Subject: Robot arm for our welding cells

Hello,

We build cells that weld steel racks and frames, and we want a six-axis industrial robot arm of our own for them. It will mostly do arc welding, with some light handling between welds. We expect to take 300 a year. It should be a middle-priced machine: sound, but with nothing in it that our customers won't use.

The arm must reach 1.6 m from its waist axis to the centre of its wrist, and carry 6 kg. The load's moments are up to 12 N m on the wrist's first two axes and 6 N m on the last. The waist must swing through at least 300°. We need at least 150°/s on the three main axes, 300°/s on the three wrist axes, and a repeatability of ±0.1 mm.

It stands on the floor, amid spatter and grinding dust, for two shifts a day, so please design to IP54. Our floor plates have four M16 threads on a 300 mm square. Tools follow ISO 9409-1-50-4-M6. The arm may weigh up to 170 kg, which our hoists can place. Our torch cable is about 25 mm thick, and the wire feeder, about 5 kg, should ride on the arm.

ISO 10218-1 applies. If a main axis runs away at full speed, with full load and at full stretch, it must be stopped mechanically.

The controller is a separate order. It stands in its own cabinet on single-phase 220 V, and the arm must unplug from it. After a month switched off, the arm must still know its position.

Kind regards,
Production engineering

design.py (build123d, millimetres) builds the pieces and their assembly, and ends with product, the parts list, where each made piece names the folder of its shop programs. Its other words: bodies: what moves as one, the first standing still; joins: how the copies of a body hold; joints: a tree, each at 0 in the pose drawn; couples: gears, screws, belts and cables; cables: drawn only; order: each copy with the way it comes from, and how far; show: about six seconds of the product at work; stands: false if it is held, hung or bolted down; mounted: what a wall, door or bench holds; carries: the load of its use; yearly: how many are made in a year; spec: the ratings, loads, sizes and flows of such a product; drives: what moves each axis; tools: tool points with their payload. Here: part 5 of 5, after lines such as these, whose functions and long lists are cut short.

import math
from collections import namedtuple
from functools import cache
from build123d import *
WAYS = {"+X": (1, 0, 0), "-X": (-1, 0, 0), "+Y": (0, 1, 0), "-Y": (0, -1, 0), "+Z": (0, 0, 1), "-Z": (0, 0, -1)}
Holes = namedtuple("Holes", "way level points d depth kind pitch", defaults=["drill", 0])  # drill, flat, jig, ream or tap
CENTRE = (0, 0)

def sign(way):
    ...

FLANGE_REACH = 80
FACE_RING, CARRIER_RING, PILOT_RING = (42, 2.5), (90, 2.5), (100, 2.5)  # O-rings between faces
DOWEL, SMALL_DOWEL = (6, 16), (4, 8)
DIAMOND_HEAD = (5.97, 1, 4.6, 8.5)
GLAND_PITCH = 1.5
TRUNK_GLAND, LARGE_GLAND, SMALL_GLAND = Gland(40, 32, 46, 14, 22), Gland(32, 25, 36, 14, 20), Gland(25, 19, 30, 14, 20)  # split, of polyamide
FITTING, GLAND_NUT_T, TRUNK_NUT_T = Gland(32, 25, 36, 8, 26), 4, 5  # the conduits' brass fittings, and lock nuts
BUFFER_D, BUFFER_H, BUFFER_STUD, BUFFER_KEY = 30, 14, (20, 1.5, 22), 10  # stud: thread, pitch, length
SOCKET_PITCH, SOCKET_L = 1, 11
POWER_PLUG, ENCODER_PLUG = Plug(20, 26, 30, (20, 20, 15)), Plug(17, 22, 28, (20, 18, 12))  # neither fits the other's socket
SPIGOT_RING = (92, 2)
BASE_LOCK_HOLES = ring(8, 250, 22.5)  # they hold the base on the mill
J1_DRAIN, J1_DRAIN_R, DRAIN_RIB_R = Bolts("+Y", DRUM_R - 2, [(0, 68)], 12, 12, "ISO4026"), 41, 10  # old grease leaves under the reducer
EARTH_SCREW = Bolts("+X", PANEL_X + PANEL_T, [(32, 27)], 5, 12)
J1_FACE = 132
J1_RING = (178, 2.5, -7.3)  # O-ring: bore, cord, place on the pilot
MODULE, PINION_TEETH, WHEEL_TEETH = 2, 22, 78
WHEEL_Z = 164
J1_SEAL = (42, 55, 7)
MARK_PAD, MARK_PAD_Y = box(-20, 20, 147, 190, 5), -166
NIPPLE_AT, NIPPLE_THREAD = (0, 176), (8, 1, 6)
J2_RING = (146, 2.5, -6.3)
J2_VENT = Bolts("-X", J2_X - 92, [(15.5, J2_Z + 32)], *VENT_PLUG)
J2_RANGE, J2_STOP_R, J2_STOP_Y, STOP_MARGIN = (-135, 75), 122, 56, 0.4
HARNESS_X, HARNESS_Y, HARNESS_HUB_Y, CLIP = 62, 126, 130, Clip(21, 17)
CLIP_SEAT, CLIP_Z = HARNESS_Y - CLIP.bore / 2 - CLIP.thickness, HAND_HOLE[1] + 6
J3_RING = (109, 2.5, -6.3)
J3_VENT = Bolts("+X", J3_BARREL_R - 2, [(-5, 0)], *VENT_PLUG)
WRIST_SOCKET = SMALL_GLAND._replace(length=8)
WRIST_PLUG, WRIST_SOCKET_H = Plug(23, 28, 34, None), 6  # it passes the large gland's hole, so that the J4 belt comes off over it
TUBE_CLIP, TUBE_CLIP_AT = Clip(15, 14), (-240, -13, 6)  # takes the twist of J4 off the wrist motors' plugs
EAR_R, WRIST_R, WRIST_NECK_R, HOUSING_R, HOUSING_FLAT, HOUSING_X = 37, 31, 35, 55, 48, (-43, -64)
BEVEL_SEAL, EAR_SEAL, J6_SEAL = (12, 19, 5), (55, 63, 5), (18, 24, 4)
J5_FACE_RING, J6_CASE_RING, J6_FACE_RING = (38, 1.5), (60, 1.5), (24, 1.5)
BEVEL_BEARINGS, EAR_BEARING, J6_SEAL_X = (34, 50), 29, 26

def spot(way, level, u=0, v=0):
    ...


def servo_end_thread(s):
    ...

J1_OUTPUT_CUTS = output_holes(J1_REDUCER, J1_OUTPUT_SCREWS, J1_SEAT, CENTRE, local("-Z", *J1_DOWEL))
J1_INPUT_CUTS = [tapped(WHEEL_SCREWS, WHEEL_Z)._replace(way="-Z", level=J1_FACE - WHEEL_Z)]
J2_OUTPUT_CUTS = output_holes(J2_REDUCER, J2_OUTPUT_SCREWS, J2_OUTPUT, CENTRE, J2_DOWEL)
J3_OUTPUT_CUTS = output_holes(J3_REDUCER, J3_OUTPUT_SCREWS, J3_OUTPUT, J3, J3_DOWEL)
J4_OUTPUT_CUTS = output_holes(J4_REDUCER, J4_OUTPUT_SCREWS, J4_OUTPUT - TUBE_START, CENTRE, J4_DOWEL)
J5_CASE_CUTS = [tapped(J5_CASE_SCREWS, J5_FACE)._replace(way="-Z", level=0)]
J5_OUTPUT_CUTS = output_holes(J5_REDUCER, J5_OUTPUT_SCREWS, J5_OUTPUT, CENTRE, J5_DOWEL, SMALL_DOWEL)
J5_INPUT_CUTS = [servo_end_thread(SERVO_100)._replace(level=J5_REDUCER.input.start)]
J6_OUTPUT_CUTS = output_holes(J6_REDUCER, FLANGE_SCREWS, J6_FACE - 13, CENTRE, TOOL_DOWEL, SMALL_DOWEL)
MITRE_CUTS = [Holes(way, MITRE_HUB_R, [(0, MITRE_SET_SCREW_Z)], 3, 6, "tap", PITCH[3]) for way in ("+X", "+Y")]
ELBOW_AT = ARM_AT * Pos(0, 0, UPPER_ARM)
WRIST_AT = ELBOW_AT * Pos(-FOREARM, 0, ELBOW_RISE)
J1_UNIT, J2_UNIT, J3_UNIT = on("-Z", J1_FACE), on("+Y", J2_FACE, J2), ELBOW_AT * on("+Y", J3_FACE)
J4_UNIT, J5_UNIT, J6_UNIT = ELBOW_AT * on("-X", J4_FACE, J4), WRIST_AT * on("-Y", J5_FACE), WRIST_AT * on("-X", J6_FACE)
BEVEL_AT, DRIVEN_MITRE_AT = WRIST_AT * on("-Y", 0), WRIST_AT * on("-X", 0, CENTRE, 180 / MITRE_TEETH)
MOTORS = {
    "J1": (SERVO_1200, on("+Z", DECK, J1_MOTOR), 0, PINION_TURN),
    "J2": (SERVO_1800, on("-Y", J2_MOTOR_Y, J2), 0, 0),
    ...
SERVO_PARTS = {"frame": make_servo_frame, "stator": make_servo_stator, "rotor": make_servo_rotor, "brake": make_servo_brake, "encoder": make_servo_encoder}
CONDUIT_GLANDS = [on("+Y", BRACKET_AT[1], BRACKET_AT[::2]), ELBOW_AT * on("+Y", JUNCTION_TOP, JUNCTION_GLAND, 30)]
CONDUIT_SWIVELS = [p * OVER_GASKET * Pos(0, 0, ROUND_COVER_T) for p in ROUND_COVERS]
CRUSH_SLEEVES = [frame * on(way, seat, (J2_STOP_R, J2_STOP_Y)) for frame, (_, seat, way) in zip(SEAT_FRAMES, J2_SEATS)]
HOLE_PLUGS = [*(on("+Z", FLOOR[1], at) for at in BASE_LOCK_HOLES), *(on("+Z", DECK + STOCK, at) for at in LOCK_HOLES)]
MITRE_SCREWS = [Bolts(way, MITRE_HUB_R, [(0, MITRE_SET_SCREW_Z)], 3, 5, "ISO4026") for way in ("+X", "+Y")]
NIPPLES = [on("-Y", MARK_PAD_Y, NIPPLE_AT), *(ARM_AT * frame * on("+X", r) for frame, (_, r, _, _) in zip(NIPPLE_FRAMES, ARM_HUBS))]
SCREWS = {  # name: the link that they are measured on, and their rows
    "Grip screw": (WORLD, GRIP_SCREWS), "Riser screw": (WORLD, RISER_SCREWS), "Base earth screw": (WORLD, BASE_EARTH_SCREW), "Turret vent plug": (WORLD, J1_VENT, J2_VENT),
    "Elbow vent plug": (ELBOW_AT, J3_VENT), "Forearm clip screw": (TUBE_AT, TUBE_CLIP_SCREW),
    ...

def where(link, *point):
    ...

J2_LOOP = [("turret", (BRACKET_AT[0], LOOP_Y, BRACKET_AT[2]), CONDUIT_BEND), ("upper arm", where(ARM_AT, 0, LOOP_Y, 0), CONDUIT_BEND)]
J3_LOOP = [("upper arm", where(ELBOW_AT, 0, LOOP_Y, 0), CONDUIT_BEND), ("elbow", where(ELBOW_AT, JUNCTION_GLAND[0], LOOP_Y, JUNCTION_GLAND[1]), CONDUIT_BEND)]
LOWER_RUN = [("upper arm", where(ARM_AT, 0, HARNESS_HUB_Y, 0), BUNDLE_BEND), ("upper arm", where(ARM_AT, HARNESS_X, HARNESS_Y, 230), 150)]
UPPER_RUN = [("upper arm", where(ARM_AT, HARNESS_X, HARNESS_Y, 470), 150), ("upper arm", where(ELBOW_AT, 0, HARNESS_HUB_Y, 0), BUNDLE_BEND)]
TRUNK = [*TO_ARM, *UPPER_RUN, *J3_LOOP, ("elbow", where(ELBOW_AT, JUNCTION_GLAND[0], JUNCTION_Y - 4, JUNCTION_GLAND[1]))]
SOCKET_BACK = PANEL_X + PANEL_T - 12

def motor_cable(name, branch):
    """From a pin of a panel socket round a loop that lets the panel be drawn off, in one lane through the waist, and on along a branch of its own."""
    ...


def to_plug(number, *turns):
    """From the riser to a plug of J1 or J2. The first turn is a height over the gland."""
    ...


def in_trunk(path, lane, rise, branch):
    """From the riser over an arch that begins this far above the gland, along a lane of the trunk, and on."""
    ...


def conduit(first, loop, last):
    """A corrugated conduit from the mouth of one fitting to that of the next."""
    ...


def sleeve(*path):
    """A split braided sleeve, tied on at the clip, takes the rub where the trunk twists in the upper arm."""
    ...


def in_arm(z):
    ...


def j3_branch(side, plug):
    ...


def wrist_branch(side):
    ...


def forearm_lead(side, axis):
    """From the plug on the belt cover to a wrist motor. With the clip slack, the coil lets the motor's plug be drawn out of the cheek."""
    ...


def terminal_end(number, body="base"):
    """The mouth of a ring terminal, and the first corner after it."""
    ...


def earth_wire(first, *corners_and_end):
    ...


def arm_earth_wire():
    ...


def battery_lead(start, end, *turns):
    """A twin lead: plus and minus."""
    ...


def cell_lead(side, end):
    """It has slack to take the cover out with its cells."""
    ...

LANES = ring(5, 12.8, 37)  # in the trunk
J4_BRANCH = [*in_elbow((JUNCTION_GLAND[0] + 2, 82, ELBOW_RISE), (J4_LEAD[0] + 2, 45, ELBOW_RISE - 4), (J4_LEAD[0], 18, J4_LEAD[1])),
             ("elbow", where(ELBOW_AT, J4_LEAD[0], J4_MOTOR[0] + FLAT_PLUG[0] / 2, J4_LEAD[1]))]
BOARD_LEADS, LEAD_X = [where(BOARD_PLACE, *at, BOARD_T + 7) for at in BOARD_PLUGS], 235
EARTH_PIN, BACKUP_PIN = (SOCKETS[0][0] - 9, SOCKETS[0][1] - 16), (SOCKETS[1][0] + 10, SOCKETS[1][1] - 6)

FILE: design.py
# Supply rails, all from the controller's cabinet (220 V single-phase; left out) through the two panel sockets:
#   motor power, three phases and earth, 200 V from six servo drives: J1 and J3 5 A (15 A peak), J2 7 A (21 A peak) on 1 mm2;
#     J4 1.6 A (5 A peak), J5 and J6 1.1 A (3.3 A peak) on 0.5 mm2; power socket, 10 A a pin, two pins a phase for J1 to J3.
#     The drives trip on overcurrent, and the cabinet has the mains fuses.
#   earth, from the power socket to studs on panel, base and upper arm, and in each motor's cable to its frame and so to turret, elbow and fork.
#   brakes, 24 V from the cabinet's six brake outputs: 0.7 A each on J1 to J3, 0.3 A each on J4 to J6; a pair in each motor's cable.
#   encoders, 5 V and 0.15 A each with an RS-485 pair to each drive's input: signal socket.
#     The pairs of the hybrid cables (J4 to J6) branch to it just behind the panel
#   encoder backup, 3.6 V and 0.6 mA from two lithium cells through a fuse and a diode each on the battery board to the signal socket's back, and on in the encoder pairs.
#   The stop buttons on pendant and cabinet open the cabinet's two-channel circuit, which cuts all six drives and the brake supply.
# The cables are drawn in with crimped contacts, and the plugs' housings go on afterwards.
CABLES = [
    motor_cable("J1 power", to_plug(0, 40, (72, -2, 412), (72, -2, 269), (127, -2, 269))),  # with the brake's pair
    motor_cable("J1 encoder", to_plug(1, 30, (50, 14, 402), (95, 14, 352))),
    motor_cable("J2 power", to_plug(2, 26, (12, -75, 398), (34, -90, 262), (-22, -88, 262), (-22, -88, 345))),
    motor_cable("J2 encoder", to_plug(3, 28, (22, -75, 400), (26, -107, 252), (-26, -104, 252), (-26, -104, 340))),
    motor_cable("J3 power", in_trunk(TRUNK, LANES[3], 15, j3_branch(-1, 4))),
    motor_cable("J3 encoder", in_trunk(TRUNK, LANES[4], 6, j3_branch(1, 5))),
    motor_cable("J4", in_trunk(TRUNK, LANES[0], 3, J4_BRANCH)),  # hybrid: power, brake and encoder
    motor_cable("J5", in_trunk(TRUNK, LANES[2], 3, wrist_branch(-1))), forearm_lead(-1, "J5"),
    motor_cable("J6", in_trunk(TRUNK, LANES[1], 3, wrist_branch(1))), forearm_lead(1, "J6"),
    conduit(CONDUIT_GLANDS[0], J2_LOOP, CONDUIT_SWIVELS[0]), conduit(CONDUIT_SWIVELS[1], J3_LOOP, CONDUIT_GLANDS[1]),
    sleeve(("upper arm", where(CONDUIT_SWIVELS[0], 0, 0, FITTING.height)), *LOWER_RUN, in_arm(CLIP_Z - 8)),
    sleeve(in_arm(CLIP_Z + 8), *UPPER_RUN, ("upper arm", where(CONDUIT_SWIVELS[1], 0, 0, FITTING.height))),
    cell_lead(1, BOARD_LEADS[0]), cell_lead(-1, BOARD_LEADS[1]),
    battery_lead(BOARD_LEADS[2], (SOCKET_BACK, *BACKUP_PIN), (LEAD_X, BOARD_LEADS[2].Y, BOARD_LEADS[2].Z), (LEAD_X, *BACKUP_PIN)),
    earth_wire(0, ("base", (236, EARTH_PIN[0], EARTH_SCREW.points[0][1]), 9), ("base", (236, *EARTH_PIN), 9), ("base", (SOCKET_BACK, *EARTH_PIN))),  # from the panel to the socket
    earth_wire(1, *(("base", at, 9) for at in ((228, -14, 32), (179, -74, 50), (191, -32, 80))), *terminal_end(2)[::-1]),  # from the panel to the base
    arm_earth_wire(),
]

# ---------------------------------------------------------------- product
YELLOW, COPPER, RED, BLACK = "#cfc424 paint", "#d9a07e paint", "#b01e1e paint", "black paint"
IRON, CAST_ALUMINIUM, ALUMINIUM, GEAR_STEEL = "ductile iron", "aluminium A356", "aluminium 6061-T6", "case-hardening steel 16MnCr5"
HARD_SHEET = "structural steel S355"

MADE = {
    "Base": (IRON, YELLOW), "Turret": (IRON, BLACK), "Upper arm": (CAST_ALUMINIUM, YELLOW),
    "Connector box": (CAST_ALUMINIUM, YELLOW), "Hood": (CAST_ALUMINIUM, BLACK), "Elbow housing": (CAST_ALUMINIUM, YELLOW),
    "Forearm tube": (CAST_ALUMINIUM, COPPER), "Wrist fork": (CAST_ALUMINIUM, YELLOW), "Wrist body": (CAST_ALUMINIUM, YELLOW),
    "Floor plate": ("steel DC01", YELLOW), "Connector panel": ("steel DC01", YELLOW), "Cable guard": (HARD_SHEET, BLACK),
    "Harness bracket": (HARD_SHEET, BLACK), "Round cover": ("aluminium 5052-H32", YELLOW), "Side cover": (ALUMINIUM, YELLOW),
    "Belt cover": (ALUMINIUM, YELLOW), "Near wrist cover": (ALUMINIUM, YELLOW), "Far wrist cover": (ALUMINIUM, YELLOW), "Wrist cap": (ALUMINIUM, YELLOW),
    "Motor ring": ("steel C45", RED), "Tool flange": ("steel C45", YELLOW), "J1 wheel": (GEAR_STEEL, "steel"), "J1 pinion": (GEAR_STEEL, "steel"),
    "Pinion washer": ("mild steel S235", "zinc steel"), "J1 cable tube": ("steel C45", "blackened steel"), "J4 cable tube": ("acetal (POM)", "black plastic"),
    "J6 tube": (ALUMINIUM, "aluminium"), "J4 input shaft": ("aluminium 7075-T6", "aluminium"), "J4 pulley": (ALUMINIUM, "aluminium"),
    "Wrist pulley": (ALUMINIUM, "aluminium"), "Pulley washer": ("stainless steel 304", "steel"), "J4 motor plate": ("mild steel S235", "zinc steel"),
    "Wrist motor plate": ("mild steel S235", "zinc steel"), "Bevel housing": ("steel C45", "blackened steel"), "Bevel shaft": ("alloy steel 42CrMo4", "steel"),
    "Bearing spacer": ("free-cutting steel 11SMnPb30", "steel"), "Battery board": ("FR4", "green plastic"),
    "Junction cover": ("aluminium 5052-H32", YELLOW), "Bevel pulley": (ALUMINIUM, "aluminium"),
    "J2 clamp ring": (HARD_SHEET, "blackened steel"), "J3 clamp ring": (HARD_SHEET, "blackened steel"),
    **{name: ("rubber NBR", "black rubber") for name in
       ("Box gasket", "Round gasket", "Side gasket", "Belt case gasket", "Wrist gasket", "Junction gasket", "Floor gasket", "Battery gasket")},
    "Battery cover": ("steel DC01", YELLOW), "J1 liner": ("acetal (POM)", "black plastic"),
    "J4 output hub": (ALUMINIUM, "aluminium"), "J5 input housing": (ALUMINIUM, "aluminium"), "Mitre washer": ("stainless steel 304", "steel"),
    "Hub cap": ("acetal (POM)", "black plastic"), "Crush sleeve": ("aluminium 1050-H14", "aluminium"), "J1 riser": (ALUMINIUM, BLACK),
    "Grip plate": ("mild steel S235", "zinc steel"),
}


def female(cuts):
    return [{"male": False, "d": c.d, "pitch": c.pitch, "from": spot(c.way, c.level, *at), "to": spot(c.way, c.level - sign(c.way) * c.depth, *at)}
            for c in cuts if c.kind == "tap" for at in c.points]


def male(d, pitch, start, end):
    return [{"male": True, "d": d, "pitch": pitch, "from": start, "to": end}]


def bought(name, material, grams, finish=None, threads=()):
    return {"bought": name, "material": material, "grams": grams, "finish": finish or material, **({"threads": list(threads)} if threads else {})}


def coupling(plug):
    return female([Holes("-Z", 0, [CENTRE], plug.thread, SOCKET_L - 2, "tap", SOCKET_PITCH)])


def gland_thread(gland):
    return male(gland.thread, GLAND_PITCH, (0, 0, 0), (0, 0, -gland.length))


def servo_pieces(axis, frame, grams):
    s = MOTORS[axis][0]
    option = "FKM oil seal, " if s.side > 100 else ""  # the large motors' shafts stand in grease
    name = f"AC servo motor {frame} 200 V 3000 rpm (5000 at most), shaft {s.shaft} x {s.reach}, with {option}24 V brake and absolute encoder"
    thread = lambda plug, x, z: male(plug.thread, SOCKET_PITCH, (x + SOCKET_L, 0, z), (x + 2, 0, z)) if s.side > 100 else ()
    return {f"{axis} motor frame": bought(name, "aluminium", round(0.2 * grams), BLACK, thread(POWER_PLUG, s.side / 2, s.socket)),
            f"{axis} motor stator": bought(name, "steel", round(0.38 * grams), "copper"),
            f"{axis} motor rotor": bought(name, "steel", round(0.2 * grams), None, female([servo_end_thread(s)])),
            f"{axis} motor brake": bought(name, "steel", round(0.18 * grams), BLACK),
            f"{axis} motor encoder": bought(name, "aluminium", round(0.04 * grams), BLACK, thread(ENCODER_PLUG, s.cap_d / 2, s.length + s.cap / 2))}


# The reducers have the outer sizes, ratios and ratings of their catalogue sizes; their bolt circles are estimates
UNITS = {  # each reducer: its name, then case, output and input with their grams and threads
    "J1": ("hollow cycloidal reducer RV-50C, 32.54:1", ("reducer case", 6400, []), ("reducer carrier", 7300, J1_OUTPUT_CUTS), ("centre gear", 900, J1_INPUT_CUTS)),
    "J2": ("cycloidal reducer RV-60N, 121:1", ("reducer case", 3300, []), ("reducer carrier", 5600, J2_OUTPUT_CUTS), ("input gear", 280, [])),
    "J3": ("cycloidal reducer RV-25N, 107.66:1", ("reducer case", 1400, []), ("reducer carrier", 2400, J3_OUTPUT_CUTS), ("input gear", 380, [])),
    "J4": ("hollow strain wave reducer size 25, 50:1", ("circular spline", 600, []), ("flexspline", 520, J4_OUTPUT_CUTS), ("wave generator", 330, [])),
    "J5": ("flat strain wave reducer CSD-20-80-2UH, 80:1, with keyed input shaft",
           ("circular spline", 330, J5_CASE_CUTS), ("flexspline", 250, J5_OUTPUT_CUTS), ("wave generator", 100, J5_INPUT_CUTS)),
    # It drags about 0.09 N m and the bevel shaft's seal 0.01, which leaves (0.32 x 0.92 - 0.1) x 50 = 9.7 N m at the flange.
    "J6": ("hollow strain wave reducer size 17, 50:1, with sealed output and open input on two shielded 6805 bearings",
           ("circular spline", 220, []), ("flexspline", 190, J6_OUTPUT_CUTS), ("wave generator", 120, [])),
}
PIECES = {
    **{name: {"folder": name.lower().replace(" ", "_"), "material": material, "finish": finish} for name, (material, finish) in MADE.items()},
    **servo_pieces("J1", "110 frame 1.2 kW 4 Nm", 6800), **servo_pieces("J2", "110 frame 1.8 kW 6 Nm", 8400),
    **servo_pieces("J3", "110 frame 1.2 kW 4 Nm", 6800), **servo_pieces("J4", "60 frame 200 W 0.64 Nm", 1100),
    **servo_pieces("J5", "40 frame 100 W 0.32 Nm", 600), **servo_pieces("J6", "40 frame 100 W 0.32 Nm", 600),
    **{f"{axis} {part}": bought(name, "steel", grams, "blackened steel" if "case" in part else None, female(cuts))
       for axis, (name, *parts) in UNITS.items() for part, grams, cuts in parts},
    **{f"Bearing {size} {side} ring": bought(f"sealed ball bearing {size}-2RS", "steel", grams)
       for size, pair in ((6818, (175, 105)), (6810, (32, 18)), (6808, (22, 11)), (6801, (4, 2)), (608, (8, 4))) for side, grams in zip(("outer", "inner"), pair)},
    **{f"Bearing 686 {side} ring": {"bought": "BEARING 686"} for side in ("outer", "inner")},
    "J6 unit outer ring": bought(UNITS["J6"][0], "steel", 14), "J6 unit inner ring": bought(UNITS["J6"][0], "steel", 8),
    "Driving mitre gear": bought("spiral mitre gear module 1.5, 28 teeth, right hand, hardened and ground, bore 8 with keyway", "steel", 70),
    "Driven mitre gear": bought("spiral mitre gear module 1.5, 28 teeth, left hand, hardened and ground, bore 25 with set screws", "steel", 60, None, female(MITRE_CUTS)),
    "Driving shim": bought("shim ring 8x12x0.5", "steel", 0.25), "Driven shim": bought("shim ring DIN 988 25x35x0.5", "steel", 1.8),
    "J4 washer": {"bought": "ISO7089 M5", "finish": "blackened steel"},
    **{f"{axis} belt": bought(f"toothed belt HTD {length}-5M-9", "rubber", length // 28, "black rubber") for axis, length in (("J4", 340), ("J5", 495), ("J6", 590))},
    **{name: {"bought": f"ORING {size[0]}x{size[1]}", "material": "rubber NBR"} for name, size in
       (("J1 O-ring", J1_RING), ("J2 O-ring", J2_RING), ("J3 O-ring", J3_RING), ("Motor O-ring", SPIGOT_RING),
        ("Face O-ring", FACE_RING), ("J1 carrier O-ring", CARRIER_RING), ("J2 pilot O-ring", PILOT_RING),
        ("J5 face O-ring", J5_FACE_RING), ("J6 case O-ring", J6_CASE_RING), ("J6 face O-ring", J6_FACE_RING))},
    **{name: bought("shaft seal {}x{}x{} FKM".format(*size), "rubber FKM", grams, "brown rubber") for name, size, grams in
       (("J1 lip seal", J1_SEAL, 12), ("J6 lip seal", J6_SEAL, 2), ("Bevel shaft seal", BEVEL_SEAL, 2), ("Wrist ear seal", EAR_SEAL, 7))},
    "Panel socket": bought("heavy-duty panel connector size 10 B, male insert, 42 poles and earth, 250 V 10 A, keyed", "aluminium", 190, "grey paint"),
    "Signal socket": bought("heavy-duty panel connector size 10 B, female insert, 42 poles, keyed", "aluminium", 190, "grey paint"),
    "Motor plug": bought("keyed angle plug M20 for servo motors, 250 V 23 A", "zinc", 60, BLACK, coupling(POWER_PLUG)),
    "Encoder plug": bought("keyed angle plug M17 for encoders, 9 poles", "zinc", 40, BLACK, coupling(ENCODER_PLUG)),
    "Wrist socket": bought("keyed panel socket M23, 26 poles, 250 V 7 A, with M25 thread", "zinc", 45, BLACK,
                           gland_thread(WRIST_SOCKET) + male(WRIST_PLUG.thread, SOCKET_PITCH, (0, 0, WRIST_SOCKET_H + SOCKET_L - 2), (0, 0, WRIST_SOCKET_H))),
    "Wrist plug": bought("keyed straight plug M23, 26 poles, 250 V 7 A", "zinc", 60, BLACK, coupling(WRIST_PLUG)),
    **{name: bought(f"split cable gland M{size.thread}, thread {size.length} long, with {holes}-hole insert", "PA6", grams, "black plastic", gland_thread(size))
       for name, size, holes, grams in (("Trunk gland", TRUNK_GLAND, "ten", 55), ("Large gland", LARGE_GLAND, "two", 30), ("Small gland", SMALL_GLAND, "two", 16))},
    "Conduit gland": bought("conduit fitting M32 for 28 mm conduit, thread 8 long, with multi-hole cable gland", "brass", 110, "nickel", gland_thread(FITTING)),
    "Conduit swivel": bought("swivel conduit gland M32 for 28 mm conduit, thread 8 long, free bore", "brass", 100, "nickel", gland_thread(FITTING)),
    **{name: bought(f"lock nut M{size.thread}x1.5 for a cable gland", "brass", grams, "nickel", female([Holes("+Z", t, [CENTRE], size.thread, t, "tap", GLAND_PITCH)]))
       for name, size, t, grams in (("Gland nut", FITTING, GLAND_NUT_T, 11), ("Trunk gland nut", TRUNK_GLAND, TRUNK_NUT_T, 24))},
    "Stop buffer": bought("stop buffer 30x14, polyurethane on a socket-head pin of 12.9 steel with M20x1.5 stud", "steel", 90, "black rubber",
                          male(*BUFFER_STUD[:2], (0, 0, 0), (0, 0, -BUFFER_STUD[2]))),
    "Grease nipple": bought("grease nipple DIN 71412 M8x1", "steel", 5, "blackened steel", male(*NIPPLE_THREAD[:2], (0, 0, 0), (0, 0, -NIPPLE_THREAD[2]))),
    "Lead grommet": bought("ribbed grommet for an 11 mm hole", "rubber", 1, "black rubber"), "Torch grommet": bought("membrane grommet for a 32 mm hole", "rubber", 6, "black rubber"),
    "Blanking plug": bought("ribbed blanking plug 10 mm", "TPE", 1, "#cfc424 plastic"), "Access plug": bought("ribbed blanking plug 16 mm", "TPE", 2, "#cfc424 plastic"),
    "Hole plug": bought("ribbed blanking plug 9 mm", "TPE", 1, "black plastic"), "Core plug": bought("ribbed sealing cap 52 mm", "rubber NBR", 10, "black rubber"),
    **{name: bought(f"P-clip {size.bore} mm, cable clamp", "steel", round(0.4 * size.bore), "zinc steel")
       for name, size in (("Harness clip", CLIP), ("Forearm clip", TUBE_CLIP))},
    "Ring terminal": bought("crimp ring terminal M5 for 2.5 mm2", "copper", 1, "tin"), "Earth nut": {"bought": "ISO4032 M5"},
    "Cell holder": bought("holder for two AA cells, with leads", "PP", 12, "black plastic"), "Board spacer": bought("nylon spacer 3.2x6x7", "PA6", 0.2, "white plastic"),
    "Lithium cell": bought("primary cell ER14505 3.6 V, size AA", "steel", 18, "purple plastic"),
    "Key": bought("parallel key DIN 6885 A 2x2x8", "steel", 0.25),
    "Dowel": bought("diamond locating pin {}x{}, hardened and ground, shank m6, head {}".format(*DOWEL, DIAMOND_HEAD[0]), "steel", 2.8),
    "Small dowel": {"bought": "ISO2338 {}x{}".format(*SMALL_DOWEL)},
    **{name: {"bought": f"{row.kind} M{row.d}x{row.length}", "finish": "blackened steel"} for name, (_, row, *_) in SCREWS.items()},
}


def copies(*names):
    """The copies of these pieces: all of a screw, else the first; (name, first, last) gives a run of them."""
    found = []
    for name in names:
        name, first, last = name if isinstance(name, tuple) else (name, 1, sum(len(row.points) for row in SCREWS[name][1:]) if name in SCREWS else 1)
        found += [name] if name[0] == "@" or name.rpartition("-")[2].isdigit() else [f"{name}-{k}" for k in range(first, last + 1)]
    return found


def still(axis):
    return [f"{axis} motor {part}" for part in SERVO_PARTS if part != "rotor"]


def whole_motor(axis):
    return [f"{axis} motor {part}" for part in SERVO_PARTS]


def unit(axis):
    return [f"{axis} {part[0]}" for part in UNITS[axis][1:]]


def put(way, travel, *names):
    return {"put": copies(*names), "from": WAYS[way], "travel": travel}


def put_along(place, travel, *names):
    """From the way that a place's z points."""
    return {"put": copies(*names), "from": tuple(where(place, 0, 0, 1) - place.position), "travel": travel}


def stretch_on(name):
    return {"put": copies(name), "in_place": "opened"}


def group(name, first, *steps):
    return {"group": name, "steps": [{"put": copies(*first)}, *steps]}


def hinge(name, on_body, moves, at, way, travel=None):
    return {"name": name, "type": "hinge", "on": on_body, "moves": moves, "at": [round(v, 3) for v in at], "axis": WAYS[way], **({"range": travel} if travel else {})}


def drive(axis, rated, peak, speed, **more):
    return {"joint": axis, "by": copies(f"{axis} motor stator", f"{axis} motor rotor"), "rated": rated, "peak": peak, "speed": speed, "brake": True, **more}


def reduces(axis, follows, ratio):
    _, output, fast = unit(axis)
    return {"follows": follows, "drive": axis, "ratio": ratio, "between": copies(fast, output), "unit": True}


def bearing(size, number=1):
    return [f"Bearing {size} outer ring-{number}", f"Bearing {size} inner ring-{number}"]


def closed(way, gasket, lid, *screw_rows):
    return [put(way, 30, gasket), put(way, 40, lid), put(way, 30, *screw_rows)]


def fitted(name, lid, way, back, fitting, nut):
    """A plate with its fitting and lock nut."""
    return group(name, [lid], put(way, 20, fitting), put(back, 50, nut))


BODIES = {
    "base": copies("Base"),
    "turret": copies("Turret", "J1 reducer case", "J1 O-ring-1", "J1 case screw", "J1 lip seal", "Bearing 6810 outer ring-1", "Grease nipple", "Hood", "Hood screw",
                     "Cable guard", "Guard screw", "Harness bracket", "Bracket screw", *still("J1"), "J1 motor screw", "Motor ring", "Ring screw", *still("J2"),
                     "J2 motor screw", "J2 reducer case", "J2 O-ring-1", "J2 case screw", ("Motor O-ring", 1, 2), ("Motor plug", 1, 2), ("Encoder plug", 1, 2),
                     "J1 riser", "Riser screw", "Trunk gland-2", "Conduit gland-1", "Gland nut-1", "J2 pilot O-ring", "Turret vent plug",
                     ("Crush sleeve", 1, 2), "Front sleeve screw", "Rear sleeve screw", ("Hole plug", 9, 10), "Core plug-1"),
    "upper arm": copies("Upper arm", "J2 reducer carrier", "J3 reducer carrier", "J2 output screw", "J3 output screw", ("Dowel", 2, 3), "Harness clip",
                        ("Grease nipple", 2, 3), ("Hub cap", 1, 2), "Hub cap screw",
                        "Clip screw", ("Round gasket", 1, 2), ("Round cover", 1, 2), "Hub cover screw", ("Conduit swivel", 1, 2), ("Gland nut", 3, 4), "Core plug-2",
                        "Ring terminal-5", "Arm earth screw", "J2 clamp ring", "J3 clamp ring", ("Face O-ring", 2, 3)),
    "elbow": copies("Elbow housing", "J3 reducer case", "J3 O-ring-1", "J3 case screw", *still("J3"), "J3 motor screw", "Motor O-ring-3", "Motor plug-3", "Encoder plug-3",
                    "Stop buffer-2", "J4 circular spline", "J4 case screw", "Bearing 6810 outer ring-2", "Bearing 6818 outer ring", *still("J4"), "J4 motor plate",
                    "J4 motor screw", "J4 adjusting screw", "J4 belt", "Belt case gasket", "Belt cover", "Belt cover screw", "Small gland", "Wrist socket", "Wrist plug",
                    "Lead grommet", "Access plug", "Junction gasket", "Junction cover", "Junction cover screw", "Large gland", "Conduit gland-2", "Gland nut-2",
                    "Elbow vent plug"),
    "forearm": copies("Forearm tube", "J4 flexspline", "J4 output hub", "Bearing 6818 inner ring", "J4 output screw", ("J4 washer", 1, 8), "J4 cable tube", ("Dowel", 4, 6),
                      ("Side gasket", 1, 2), ("Side cover", 1, 2), "Tube cover screw",
                      "Wrist fork", "Fork screw", "Torch grommet", ("Blanking plug", 1, 3), ("Wrist gasket", 1, 2), "Near wrist cover", "Far wrist cover",
                      "Wrist cover screw", *still("J5"), *still("J6"), ("Wrist motor plate", 1, 2), "Plate screw", "Wrist motor screw", "J5 belt", "J6 belt",
                      "J5 circular spline", "J5 input housing", "J5 housing screw", "J5 case screw", "Bearing 6801 outer ring",
                      "Cheek screw", "Bevel housing", "Bevel shaft seal", ("Bearing 608 outer ring", 1, 2), "Bearing 6808 inner ring", "Forearm clip", "Forearm clip screw"),
    "wrist": copies("Wrist body", "J5 flexspline", "J5 output screw", "Small dowel-1", "Bearing 686 outer ring", "Bearing 6808 outer ring", "J6 circular spline",
                    "J6 unit outer ring-1", "J6 case screw", "Wrist cap", "Cap screw", "J6 lip seal", "Wrist ear seal", "J5 face O-ring", "J6 case O-ring", "Wrist grease plug"),
    "flange": copies("Tool flange", "J6 flexspline", "J6 unit outer ring-2", "Flange screw", "Small dowel-2", "J6 tube", "J6 face O-ring"),
    "J1 wheel": copies("J1 wheel", "J1 centre gear", "Wheel screw", "Bearing 6810 inner ring-1"),
    "J1 rotor": copies("J1 motor rotor", "J1 pinion", "Pinion washer", "Pinion screw"),
    "J2 rotor": copies("J2 motor rotor", "J2 input gear", "J2 draw screw"),
    "J3 rotor": copies("J3 motor rotor", "J3 input gear", "J3 draw screw"),
    "J4 input": copies("J4 input shaft", "J4 wave generator", "J4 set screw", "Bearing 6810 inner ring-2"),
    "J4 rotor": copies("J4 motor rotor", "J4 pulley", "Pulley washer-5", "J4 pulley screw"),
    "J5 rotor": copies("J5 motor rotor", "Wrist pulley-1", "Pulley washer-1", "Wrist pulley screw-1"),
    "J5 input": copies("J5 wave generator", "Bearing 6801 inner ring", "Bearing 686 inner ring", "Bevel pulley-2", "Pulley washer-2", "Wrist pulley screw-2"),
    "J6 rotor": copies("J6 motor rotor", "Wrist pulley-2", "Pulley washer-3", "Wrist pulley screw-3"),
    "J6 bevel shaft": copies("Bevel shaft", "Driving mitre gear", "Driving shim", ("Key", 1, 2), "Bearing spacer", ("Bearing 608 inner ring", 1, 2), "Bevel pulley-1",
                             "Pulley washer-4", "Wrist pulley screw-4", "Mitre washer", "Mitre end screw"),
    "J6 input": copies("J6 wave generator", ("J6 unit inner ring", 1, 2), "Driven mitre gear", "Driven shim", "Mitre set screw"),
}

PRESSED = [
    # The seat of the 6810 in the elbow is warmed, so that no force goes through the balls.
    ("Bearing 6810 outer ring-2", "Elbow housing"),
    ("Bearing 6810 inner ring-1", "J1 wheel"), ("Bearing 6810 inner ring-2", "J4 input shaft"), ("Bearing 6808 inner ring", "Bevel housing"),
    ("Bearing 6818 inner ring", "J4 output hub"), ("Bearing 6801 outer ring", "J5 input housing"), ("Bearing 686 outer ring", "J5 flexspline"),
    *((f"Bearing 608 outer ring-{k}", "Bevel housing") for k in (1, 2)), ("J1 lip seal", "Turret"), ("J6 lip seal", "Wrist body"),
    ("Bevel shaft seal", "Bevel housing"), ("Wrist ear seal", "Wrist body"),
    ("Lead grommet", "Elbow housing"), ("Access plug", "Elbow housing"), ("Torch grommet", "Wrist fork"), ("J1 liner", "J1 cable tube"),
    *((f"Blanking plug-{k}", "Wrist fork") for k in (1, 2, 3)), ("Core plug-1", "Turret"), ("Core plug-2", "Upper arm"),
    *((f"Hole plug-{k + 1}", "Base" if k < len(BASE_LOCK_HOLES) else "Turret") for k in range(len(HOLE_PLUGS))),
    *((f"Dowel-{k + 1}", host) for k, host in enumerate(("Base", "J2 reducer carrier", "J3 reducer carrier", "J4 flexspline", "Forearm tube", "Forearm tube"))),
    ("Small dowel-1", "Wrist body"), ("Small dowel-2", "Tool flange"),
]
MITRE_LEAD = -240  # the spiral gears turn into mesh

ORDER = [
    group("panel", ["Connector panel"], put("+X", 30, "Panel socket", "Signal socket"), put("+X", 50, "Socket screw", "Earth screw"),
          put("-X", 20, "Ring terminal-1"), put("-X", 20, "Ring terminal-2"), put("-X", 20, "Earth nut"),
          put("-X", 20, ("Board spacer", 1, 4)), put("-X", 20, "Battery board"), put("-X", 20, "Board screw")),
    group("hatch", ["Battery cover"], put("-X", 20, "Cell holder"), put("-X", 20, "Holder screw"), put("-X", 20, ("Lithium cell", 1, 2))),
    group("J1 unit", unit("J1"), stretch_on("J1 O-ring-1"), put("+Z", 20, "J1 wheel"), put("+Z", 30, "Wheel screw"), put("+Z", 20, *bearing(6810))),
    group("turret", ["Turret"], put("+Z", 20, "J1 lip seal", ("Hole plug", 9, 10)), put("-Z", 90, "@J1 unit"), put("-Z", 60, "J1 case screw"), put("-Y", 20, "Grease nipple"),
          put("+Z", 20, "Turret vent plug-1"), put("-X", 20, "Turret vent plug-2"), put("+Y", 20, "Core plug-1")),
    group("hood", ["Hood"], put("+Z", 20, "J1 riser"), put("-Z", 60, "Riser screw"), put("+Z", 20, "Trunk gland-2")),
    group("belt cover", ["Belt cover"], put("+X", 20, "Small gland", "Wrist socket"), put("+X", 20, "Large gland")),
    fitted("grip", "Grip plate", "+X", "-X", "Trunk gland-1", "Trunk gland nut"), fitted("junction cover", "Junction cover", "+Y", "-Y", "Conduit gland-2", "Gland nut-2"),
    *(fitted(f"round cover {k}", f"Round cover-{k}", "+Y", "-Y", f"Conduit swivel-{k}", f"Gland nut-{2 + k}") for k in (1, 2)),
    group("upper arm", ["Upper arm"], put("-Y", 30, ("Face O-ring", 2, 3)), *(put_along(NIPPLES[k], 20, f"Grease nipple-{k + 1}") for k in (1, 2))),
    group("J1 motor", whole_motor("J1"), stretch_on("Motor O-ring-1"), put("-Z", 40, "J1 pinion"), put("-Z", 10, "Pinion washer"), put("-Z", 30, "Pinion screw")),
    group("J2 unit", unit("J2"), stretch_on("J2 O-ring-1")),
    group("J2 motor", whole_motor("J2"), stretch_on("Motor O-ring-2")),
    group("J3 unit", unit("J3"), stretch_on("J3 O-ring-1")),
    group("J3 motor", whole_motor("J3"), stretch_on("Motor O-ring-3")),
    group("J4 shaft", ["J4 input shaft"], put("-X", 60, *bearing(6810, 2))),
    group("J4 hub", ["J4 output hub"], put("-X", 30, *bearing(6818))),
    group("forearm tube", ["Forearm tube"], put("+X", 30, "Dowel-6")),
    group("elbow", ["Elbow housing"], put("+Y", 130, "@J3 unit"), put("+Y", 50, "J3 case screw", "Stop buffer-2"), put("-Y", 20, "Lead grommet"),
          put("-Y", 60, "@J3 motor"), put("-Y", 170, "J3 motor screw"), put("+Y", 120, "J3 draw screw"), put("+Y", 20, "Dowel-3"),
          put("-X", 120, *unit("J4")), put("-X", 80, "J4 case screw"), put("+X", 70, "@J4 shaft"), put("-Y", 60, "J4 set screw"), put("-Y", 20, "Access plug"),
          put("+X", 30, "J4 motor plate"), put("-X", 40, *whole_motor("J4")), put("-X", 90, "J4 motor screw"), put("-Y", 20, "J4 adjusting screw"),
          put("+X", 30, "J4 pulley"), put("+X", 20, "J4 belt"), put("+X", 10, "Pulley washer-5"), put("+X", 20, "J4 pulley screw", "Elbow vent plug")),
    *(group(f"{axis} motor", whole_motor(axis), put(way, 30, f"Wrist motor plate-{k}"), put(back, 100, ("Wrist motor screw", 2 * k - 1, 2 * k)),
            put(way, 30, f"Wrist pulley-{k}")) for axis, way, back, k in (("J5", "+Y", "-Y", 1), ("J6", "-Y", "+Y", 2))),
    group("J5 housing", ["J5 input housing"], put("-Y", 20, *bearing(6801))),
    group("J5 unit", unit("J5"), put("-Y", 20, *bearing(686)), put("-Y", 20, "J5 face O-ring"), put("+Y", 30, "@J5 housing"), put("+Y", 20, "J5 case screw")),
    group("bevel drive", ["Bevel housing"], put("+Y", 20, *bearing(6808)), put("+Y", 20, *bearing(608)), put("-Y", 30, "Bevel shaft seal"), put("-Y", 70, "Bevel shaft"),
          put("-Y", 40, *bearing(608, 2)), put("-Y", 30, "Bearing spacer"), put("+Y", 30, "Driving shim"), put("+X", 10, ("Key", 1, 2)), put("-Y", 20, "Bevel pulley-1"),
          put("+Y", 30, "Driving mitre gear"), put("+Y", 10, "Mitre washer"), put("+Y", 20, "Mitre end screw")),
    group("J6 unit", [*unit("J6"), ("J6 unit outer ring", 1, 2), ("J6 unit inner ring", 1, 2)], put("+X", 30, "Driven shim"), put("+X", 30, "Driven mitre gear"),
          *({"put": [f"Mitre set screw-{k + 1}"], "from": tuple((DRIVEN_MITRE_AT * Pos(WAYS[row.way])).position - DRIVEN_MITRE_AT.position), "travel": 20} for k, row in enumerate(MITRE_SCREWS)),
          put("-X", 20, "J6 face O-ring")),
    group("tool flange", ["Tool flange"], put("+X", 20, "Small dowel-2")),
    # The dowel of J5 is pressed into the bare wrist body, on an anvil that reaches through the near ear.
    group("wrist body", ["Wrist body"], put("+Y", 20, "Small dowel-1"), put("+X", 20, "J6 lip seal"), put("-Y", 20, "Wrist ear seal"), put("-X", 20, "J6 case O-ring"),
          put("-Z", 30, "Wrist grease plug-1"), put("+Z", 30, "Wrist grease plug-2")),
    {"put": copies("Base")}, put("+Z", 90, "Dowel-1", "Stop buffer-1", "J1 carrier O-ring", ("Hole plug", 1, 8)), put("+Y", 30, "J1 drain plug"),
    put("+Z", 90, "@turret"), put("-Z", 70, "J1 output screw"),
    put("-Z", 70, "Face O-ring-1"), put("-Z", 210, "J1 cable tube"), put("-Z", 70, "J1 tube screw", "@grip"), put("+Z", 160, "J1 liner"),
    put("+X", 90, "Grip screw", "Ring terminal-3"), put("+X", 90, "Ring terminal-4"), put("+X", 90, "Base earth screw"),
    put("+Z", 60, "@hood"), put("+Z", 60, "Cable guard", "Harness bracket"), put("+Z", 60, "Hood screw", "Guard screw", "Bracket screw"),
    put("+Z", 110, "@J1 motor"), put("+Z", 170, "J1 motor screw"),
    put("+Y", 20, "Conduit gland-1"), put("-Y", 10, "Gland nut-1"), put("+X", 20, "Motor plug-1", "Encoder plug-1"),
    put("-Y", 90, "J2 pilot O-ring"), put("-Y", 90, "Motor ring"), put("-Y", 90, "Ring screw"), put("+Y", 70, "@J2 unit"), put("+Y", 50, "J2 case screw"),
    *(put_along(place, travel, name) for k, (place, end) in enumerate(zip(CRUSH_SLEEVES, ("Front", "Rear")), 1)
      for travel, name in ((20, f"Crush sleeve-{k}"), (45, f"{end} sleeve screw"))),
    put("-Y", 110, "@J2 motor"), put("-Y", 200, "J2 motor screw"), put("+Y", 80, "J2 draw screw", "Dowel-2"), put("+X", 15, "Motor plug-2", "Encoder plug-2"),
    put("+Y", 60, "@upper arm"), put("+Y", 90, "J2 clamp ring", "J3 clamp ring"),
    put("+Y", 90, "J2 output screw"), put("-Y", 60, "@elbow"), put("+Y", 90, "J3 output screw"), put("+Y", 90, ("Hub cap", 1, 2)), put("+Y", 90, "Hub cap screw"),
    put("-Z", 20, "Motor plug-3", "Encoder plug-3"),
    put("-X", 60, "Dowel-4"), put("-X", 60, "@J4 hub"), put("-X", 170, "J4 cable tube"), put("-X", 30, "@forearm tube"),
    put("-X", 360, ("J4 washer", 1, 8)), put("-X", 410, "J4 output screw"), put("-Y", 70, "Forearm clip"),
    put("-X", 20, "Dowel-5"), put("-X", 20, "Wrist fork"), put("-X", 150, "Fork screw"), put("-X", 20, "Torch grommet", ("Blanking plug", 1, 3)),
    put("-X", 100, "@wrist body"), put("+Y", 60, "@J5 unit"), put("+Y", 40, "J5 housing screw"), put("-Y", 120, "J5 output screw"),
    put("-Y", 80, "@bevel drive"), put("-Y", 40, "Cheek screw"), put("+Y", 20, "Bevel pulley-2"),
    {**put("-X", 60, "@J6 unit"), "lead": MITRE_LEAD, "at": tuple(WRIST_AT.position)}, put("-X", 30, "J6 case screw"), put("-X", 20, "Wrist cap"), put("-X", 20, "Cap screw"),
    put("-X", 20, "@tool flange"), put("-X", 30, "Flange screw"), put("-X", 120, "J6 tube"),
    # Each wrist motor is plugged in outside the cheek, and goes in with its lead ahead of it; then the slack is drawn back and clipped.
    put("+Y", 130, "@J5 motor"), put("+Y", 30, ("Plate screw", 1, 3)), put("+Y", 20, "J5 belt"), put("+Y", 10, ("Pulley washer", 1, 2)), put("+Y", 20, ("Wrist pulley screw", 1, 2)),
    put("-Y", 130, "@J6 motor"), put("-Y", 30, ("Plate screw", 4, 6)), put("-Y", 20, "J6 belt"), put("-Y", 10, ("Pulley washer", 3, 4)), put("-Y", 20, ("Wrist pulley screw", 3, 4)),
    put("-Y", 70, "Forearm clip screw"),
    *closed("-Y", "Wrist gasket-1", "Near wrist cover", ("Wrist cover screw", 1, 10)), *closed("+Y", "Wrist gasket-2", "Far wrist cover", ("Wrist cover screw", 11, 20)),
    *closed("-Y", "Side gasket-1", "Side cover-1", ("Tube cover screw", 1, 6)), *closed("+Y", "Side gasket-2", "Side cover-2", ("Tube cover screw", 7, 12)),
    *closed("+X", "Belt case gasket", "@belt cover", "Belt cover screw", "Wrist plug"),
    put("+Y", 60, "Harness clip"), {"put": ["Ring terminal-5"], "path": [[0, 8, 0], [0, 0, 6], [0, 50, 0]]}, put("+Y", 60, "Clip screw", "Arm earth screw"), put("+Y", 20, "Core plug-2"),
    *(step for k in (1, 2) for step in closed("+Y", f"Round gasket-{k}", f"@round cover {k}", ("Hub cover screw", 4 * k - 3, 4 * k))),
    *closed("+Y", "Junction gasket", "@junction cover", "Junction cover screw"),
    *closed("+X", "Box gasket-1", "Connector box", "Box screw"), *closed("+X", "Box gasket-2", "@panel", "Panel screw"), *closed("+X", "Battery gasket", "@hatch", "Hatch screw"),
    *closed("-Z", "Floor gasket", "Floor plate", "Floor plate screw"),
]

# Each gear room is greased from outside at one end, with the plug at its other end taken out. The units of J4 and J5 are greased for life.
GREASE_WAYS = [
    (spot("-Y", MARK_PAD_Y + 20, *NIPPLE_AT), spot("+Y", J1_DRAIN.level - 20, *J1_DRAIN.points[0])),
    (where(NIPPLES[1], 0, 0, -12), spot("-X", J2_VENT.level + 20, *J2_VENT.points[0])),
    (where(NIPPLES[2], 0, 0, -12), where(ELBOW_AT, *spot("+X", J3_VENT.level - 11, *J3_VENT.points[0]))),
    (where(WRIST_AT, 0, 0, 8 - WRIST_R), where(WRIST_AT, 0, 0, WRIST_R - 8)),
]

product = {
    "name": "Six-axis welding and handling robot, 6 kg, 1.6 m",
    "yearly": 300,
    "pieces": PIECES,
    "bodies": BODIES,
    # The hood and its riser also lie in a bead of liquid sealant
    "joins": [*([*copies(a, b), "press"] for a, b in PRESSED), *([f"Lithium cell-{k}", "Cell holder-1", "snap"] for k in (1, 2)),
              [*copies("J6 tube", "Tool flange"), "glue"],
              # The 6818 slides into its place as the forearm is bolted on, and a retaining compound that can be parted then fixes it, free of thrust.
              [*copies("Bearing 6818 outer ring", "Elbow housing"), "glue"]],
    "joints": [
        hinge("J1", "base", "turret", (0, 0, J1_FACE), "+Z", [-165, 165]),
        hinge("J2", "turret", "upper arm", J2_UNIT.position, "+Y", list(J2_RANGE)),
        hinge("J3", "upper arm", "elbow", J3_UNIT.position, "+Y", [-83, 170]),
        hinge("J4", "elbow", "forearm", J4_UNIT.position, "-X", [-180, 180]),
        hinge("J5", "forearm", "wrist", WRIST_AT.position, "+Y", [-130, 130]),
        hinge("J6", "wrist", "flange", J6_UNIT.position, "-X", [-360, 360]),
        hinge("J1 wheel", "turret", "J1 wheel", (0, 0, WHEEL_Z), "+Z"),
        hinge("J4 input", "elbow", "J4 input", J4_UNIT.position, "-X"),
        hinge("J5 input", "forearm", "J5 input", J5_UNIT.position, "+Y"),
        hinge("J6 input", "wrist", "J6 input", J6_UNIT.position, "-X"),
        # The bevel shaft's bearings are in the fork. It runs on the axis of J5, and its angle is counted from the wrist, so the turn
        # that J5 adds to the motor of J6, which the controller makes up for, is left out
        hinge("J6 bevel shaft", "wrist", "J6 bevel shaft", where(WRIST_AT, 0, -BEVEL_BEARINGS[1], 0), "+Y"),
        *(hinge(f"{axis} rotor", body, f"{axis} rotor", MOTORS[axis][1].position, way) for axis, body, way in
          (("J1", "turret", "+Z"), ("J2", "turret", "+Y"), ("J3", "elbow", "+Y"), ("J4", "elbow", "-X"), ("J5", "forearm", "+Y"), ("J6", "forearm", "+Y"))),
    ],
    "couples": [
        reduces("J1", "J1 wheel", -32.54), reduces("J2", "J2 rotor", 121), reduces("J3", "J3 rotor", -107.66),
        reduces("J4", "J4 input", -50), reduces("J5", "J5 input", -80), reduces("J6", "J6 input", -50),
        {"follows": "J1 rotor", "drive": "J1 wheel", "ratio": -WHEEL_TEETH / PINION_TEETH, "between": copies("J1 pinion", "J1 wheel")},
        {"follows": "J4 rotor", "drive": "J4 input", "between": copies("J4 pulley", "J4 input shaft"), "belt": "J4 belt-1"},
        {"follows": "J5 rotor", "drive": "J5 input", "between": ["Wrist pulley-1", "Bevel pulley-2"], "belt": "J5 belt-1"},
        {"follows": "J6 bevel shaft", "drive": "J6 input", "ratio": 1, "between": copies("Driving mitre gear", "Driven mitre gear")},
        {"follows": "J6 rotor", "drive": "J6 bevel shaft", "between": ["Wrist pulley-2", "Bevel pulley-1"], "belt": "J6 belt-1"},
    ],
    "drives": [drive("J1", 360, 1080, 175), drive("J2", 580, 1500, 175), drive("J3", 245, 610, 185),
               drive("J4", 39, 98, 330), drive("J5", 17, 51, 360), drive("J6", 9.7, 30, 600, **{"with": "J5"})],
    "tools": [{"on": "Tool flange-1", "at": tuple(where(WRIST_AT, -FLANGE_REACH, 0, 0)), "payload_kg": 6}],
    "carries": [{"on": ["Tool flange-1"], "newtons": 60}],
    "cables": CABLES,
    "order": ORDER,
    "show": [
        {"move": {"J1": 55, "J2": -25, "J3": -5, "J5": -60}, "seconds": 1.3},
        {"move": {"J2": -48, "J3": 8, "J4": 25, "J5": -45, "J6": 150}, "seconds": 1},
        {"move": {"J1": -35, "J2": -42, "J3": 0, "J4": -25, "J6": -220}, "seconds": 2, "steady": True},
        {"move": {"J1": -70, "J2": 20, "J3": 25, "J4": -120, "J5": 75}, "seconds": 1.2},
        {"move": {"J1": 0, "J2": 0, "J3": 0, "J4": 0, "J5": 0, "J6": 0}, "seconds": 1.2},
    ],
    "stands": False,
    "mounted": ["Base-1"],
    "spec": {"grams": 150000, "volts": 220, "ip": 54, "mates": [["Tool flange-1", "PCD 50"], ["Base-1", "holes 300"]],
             "loads": [{"joint": axis, "newton_metres": moment} for axis, moment in (("J4", 12), ("J5", 12), ("J6", 6))],
             "flows": [{"of": "grease", "bar": 0.3, "in": tuple(inlet), "out": tuple(outlet)} for inlet, outlet in GREASE_WAYS]},
}
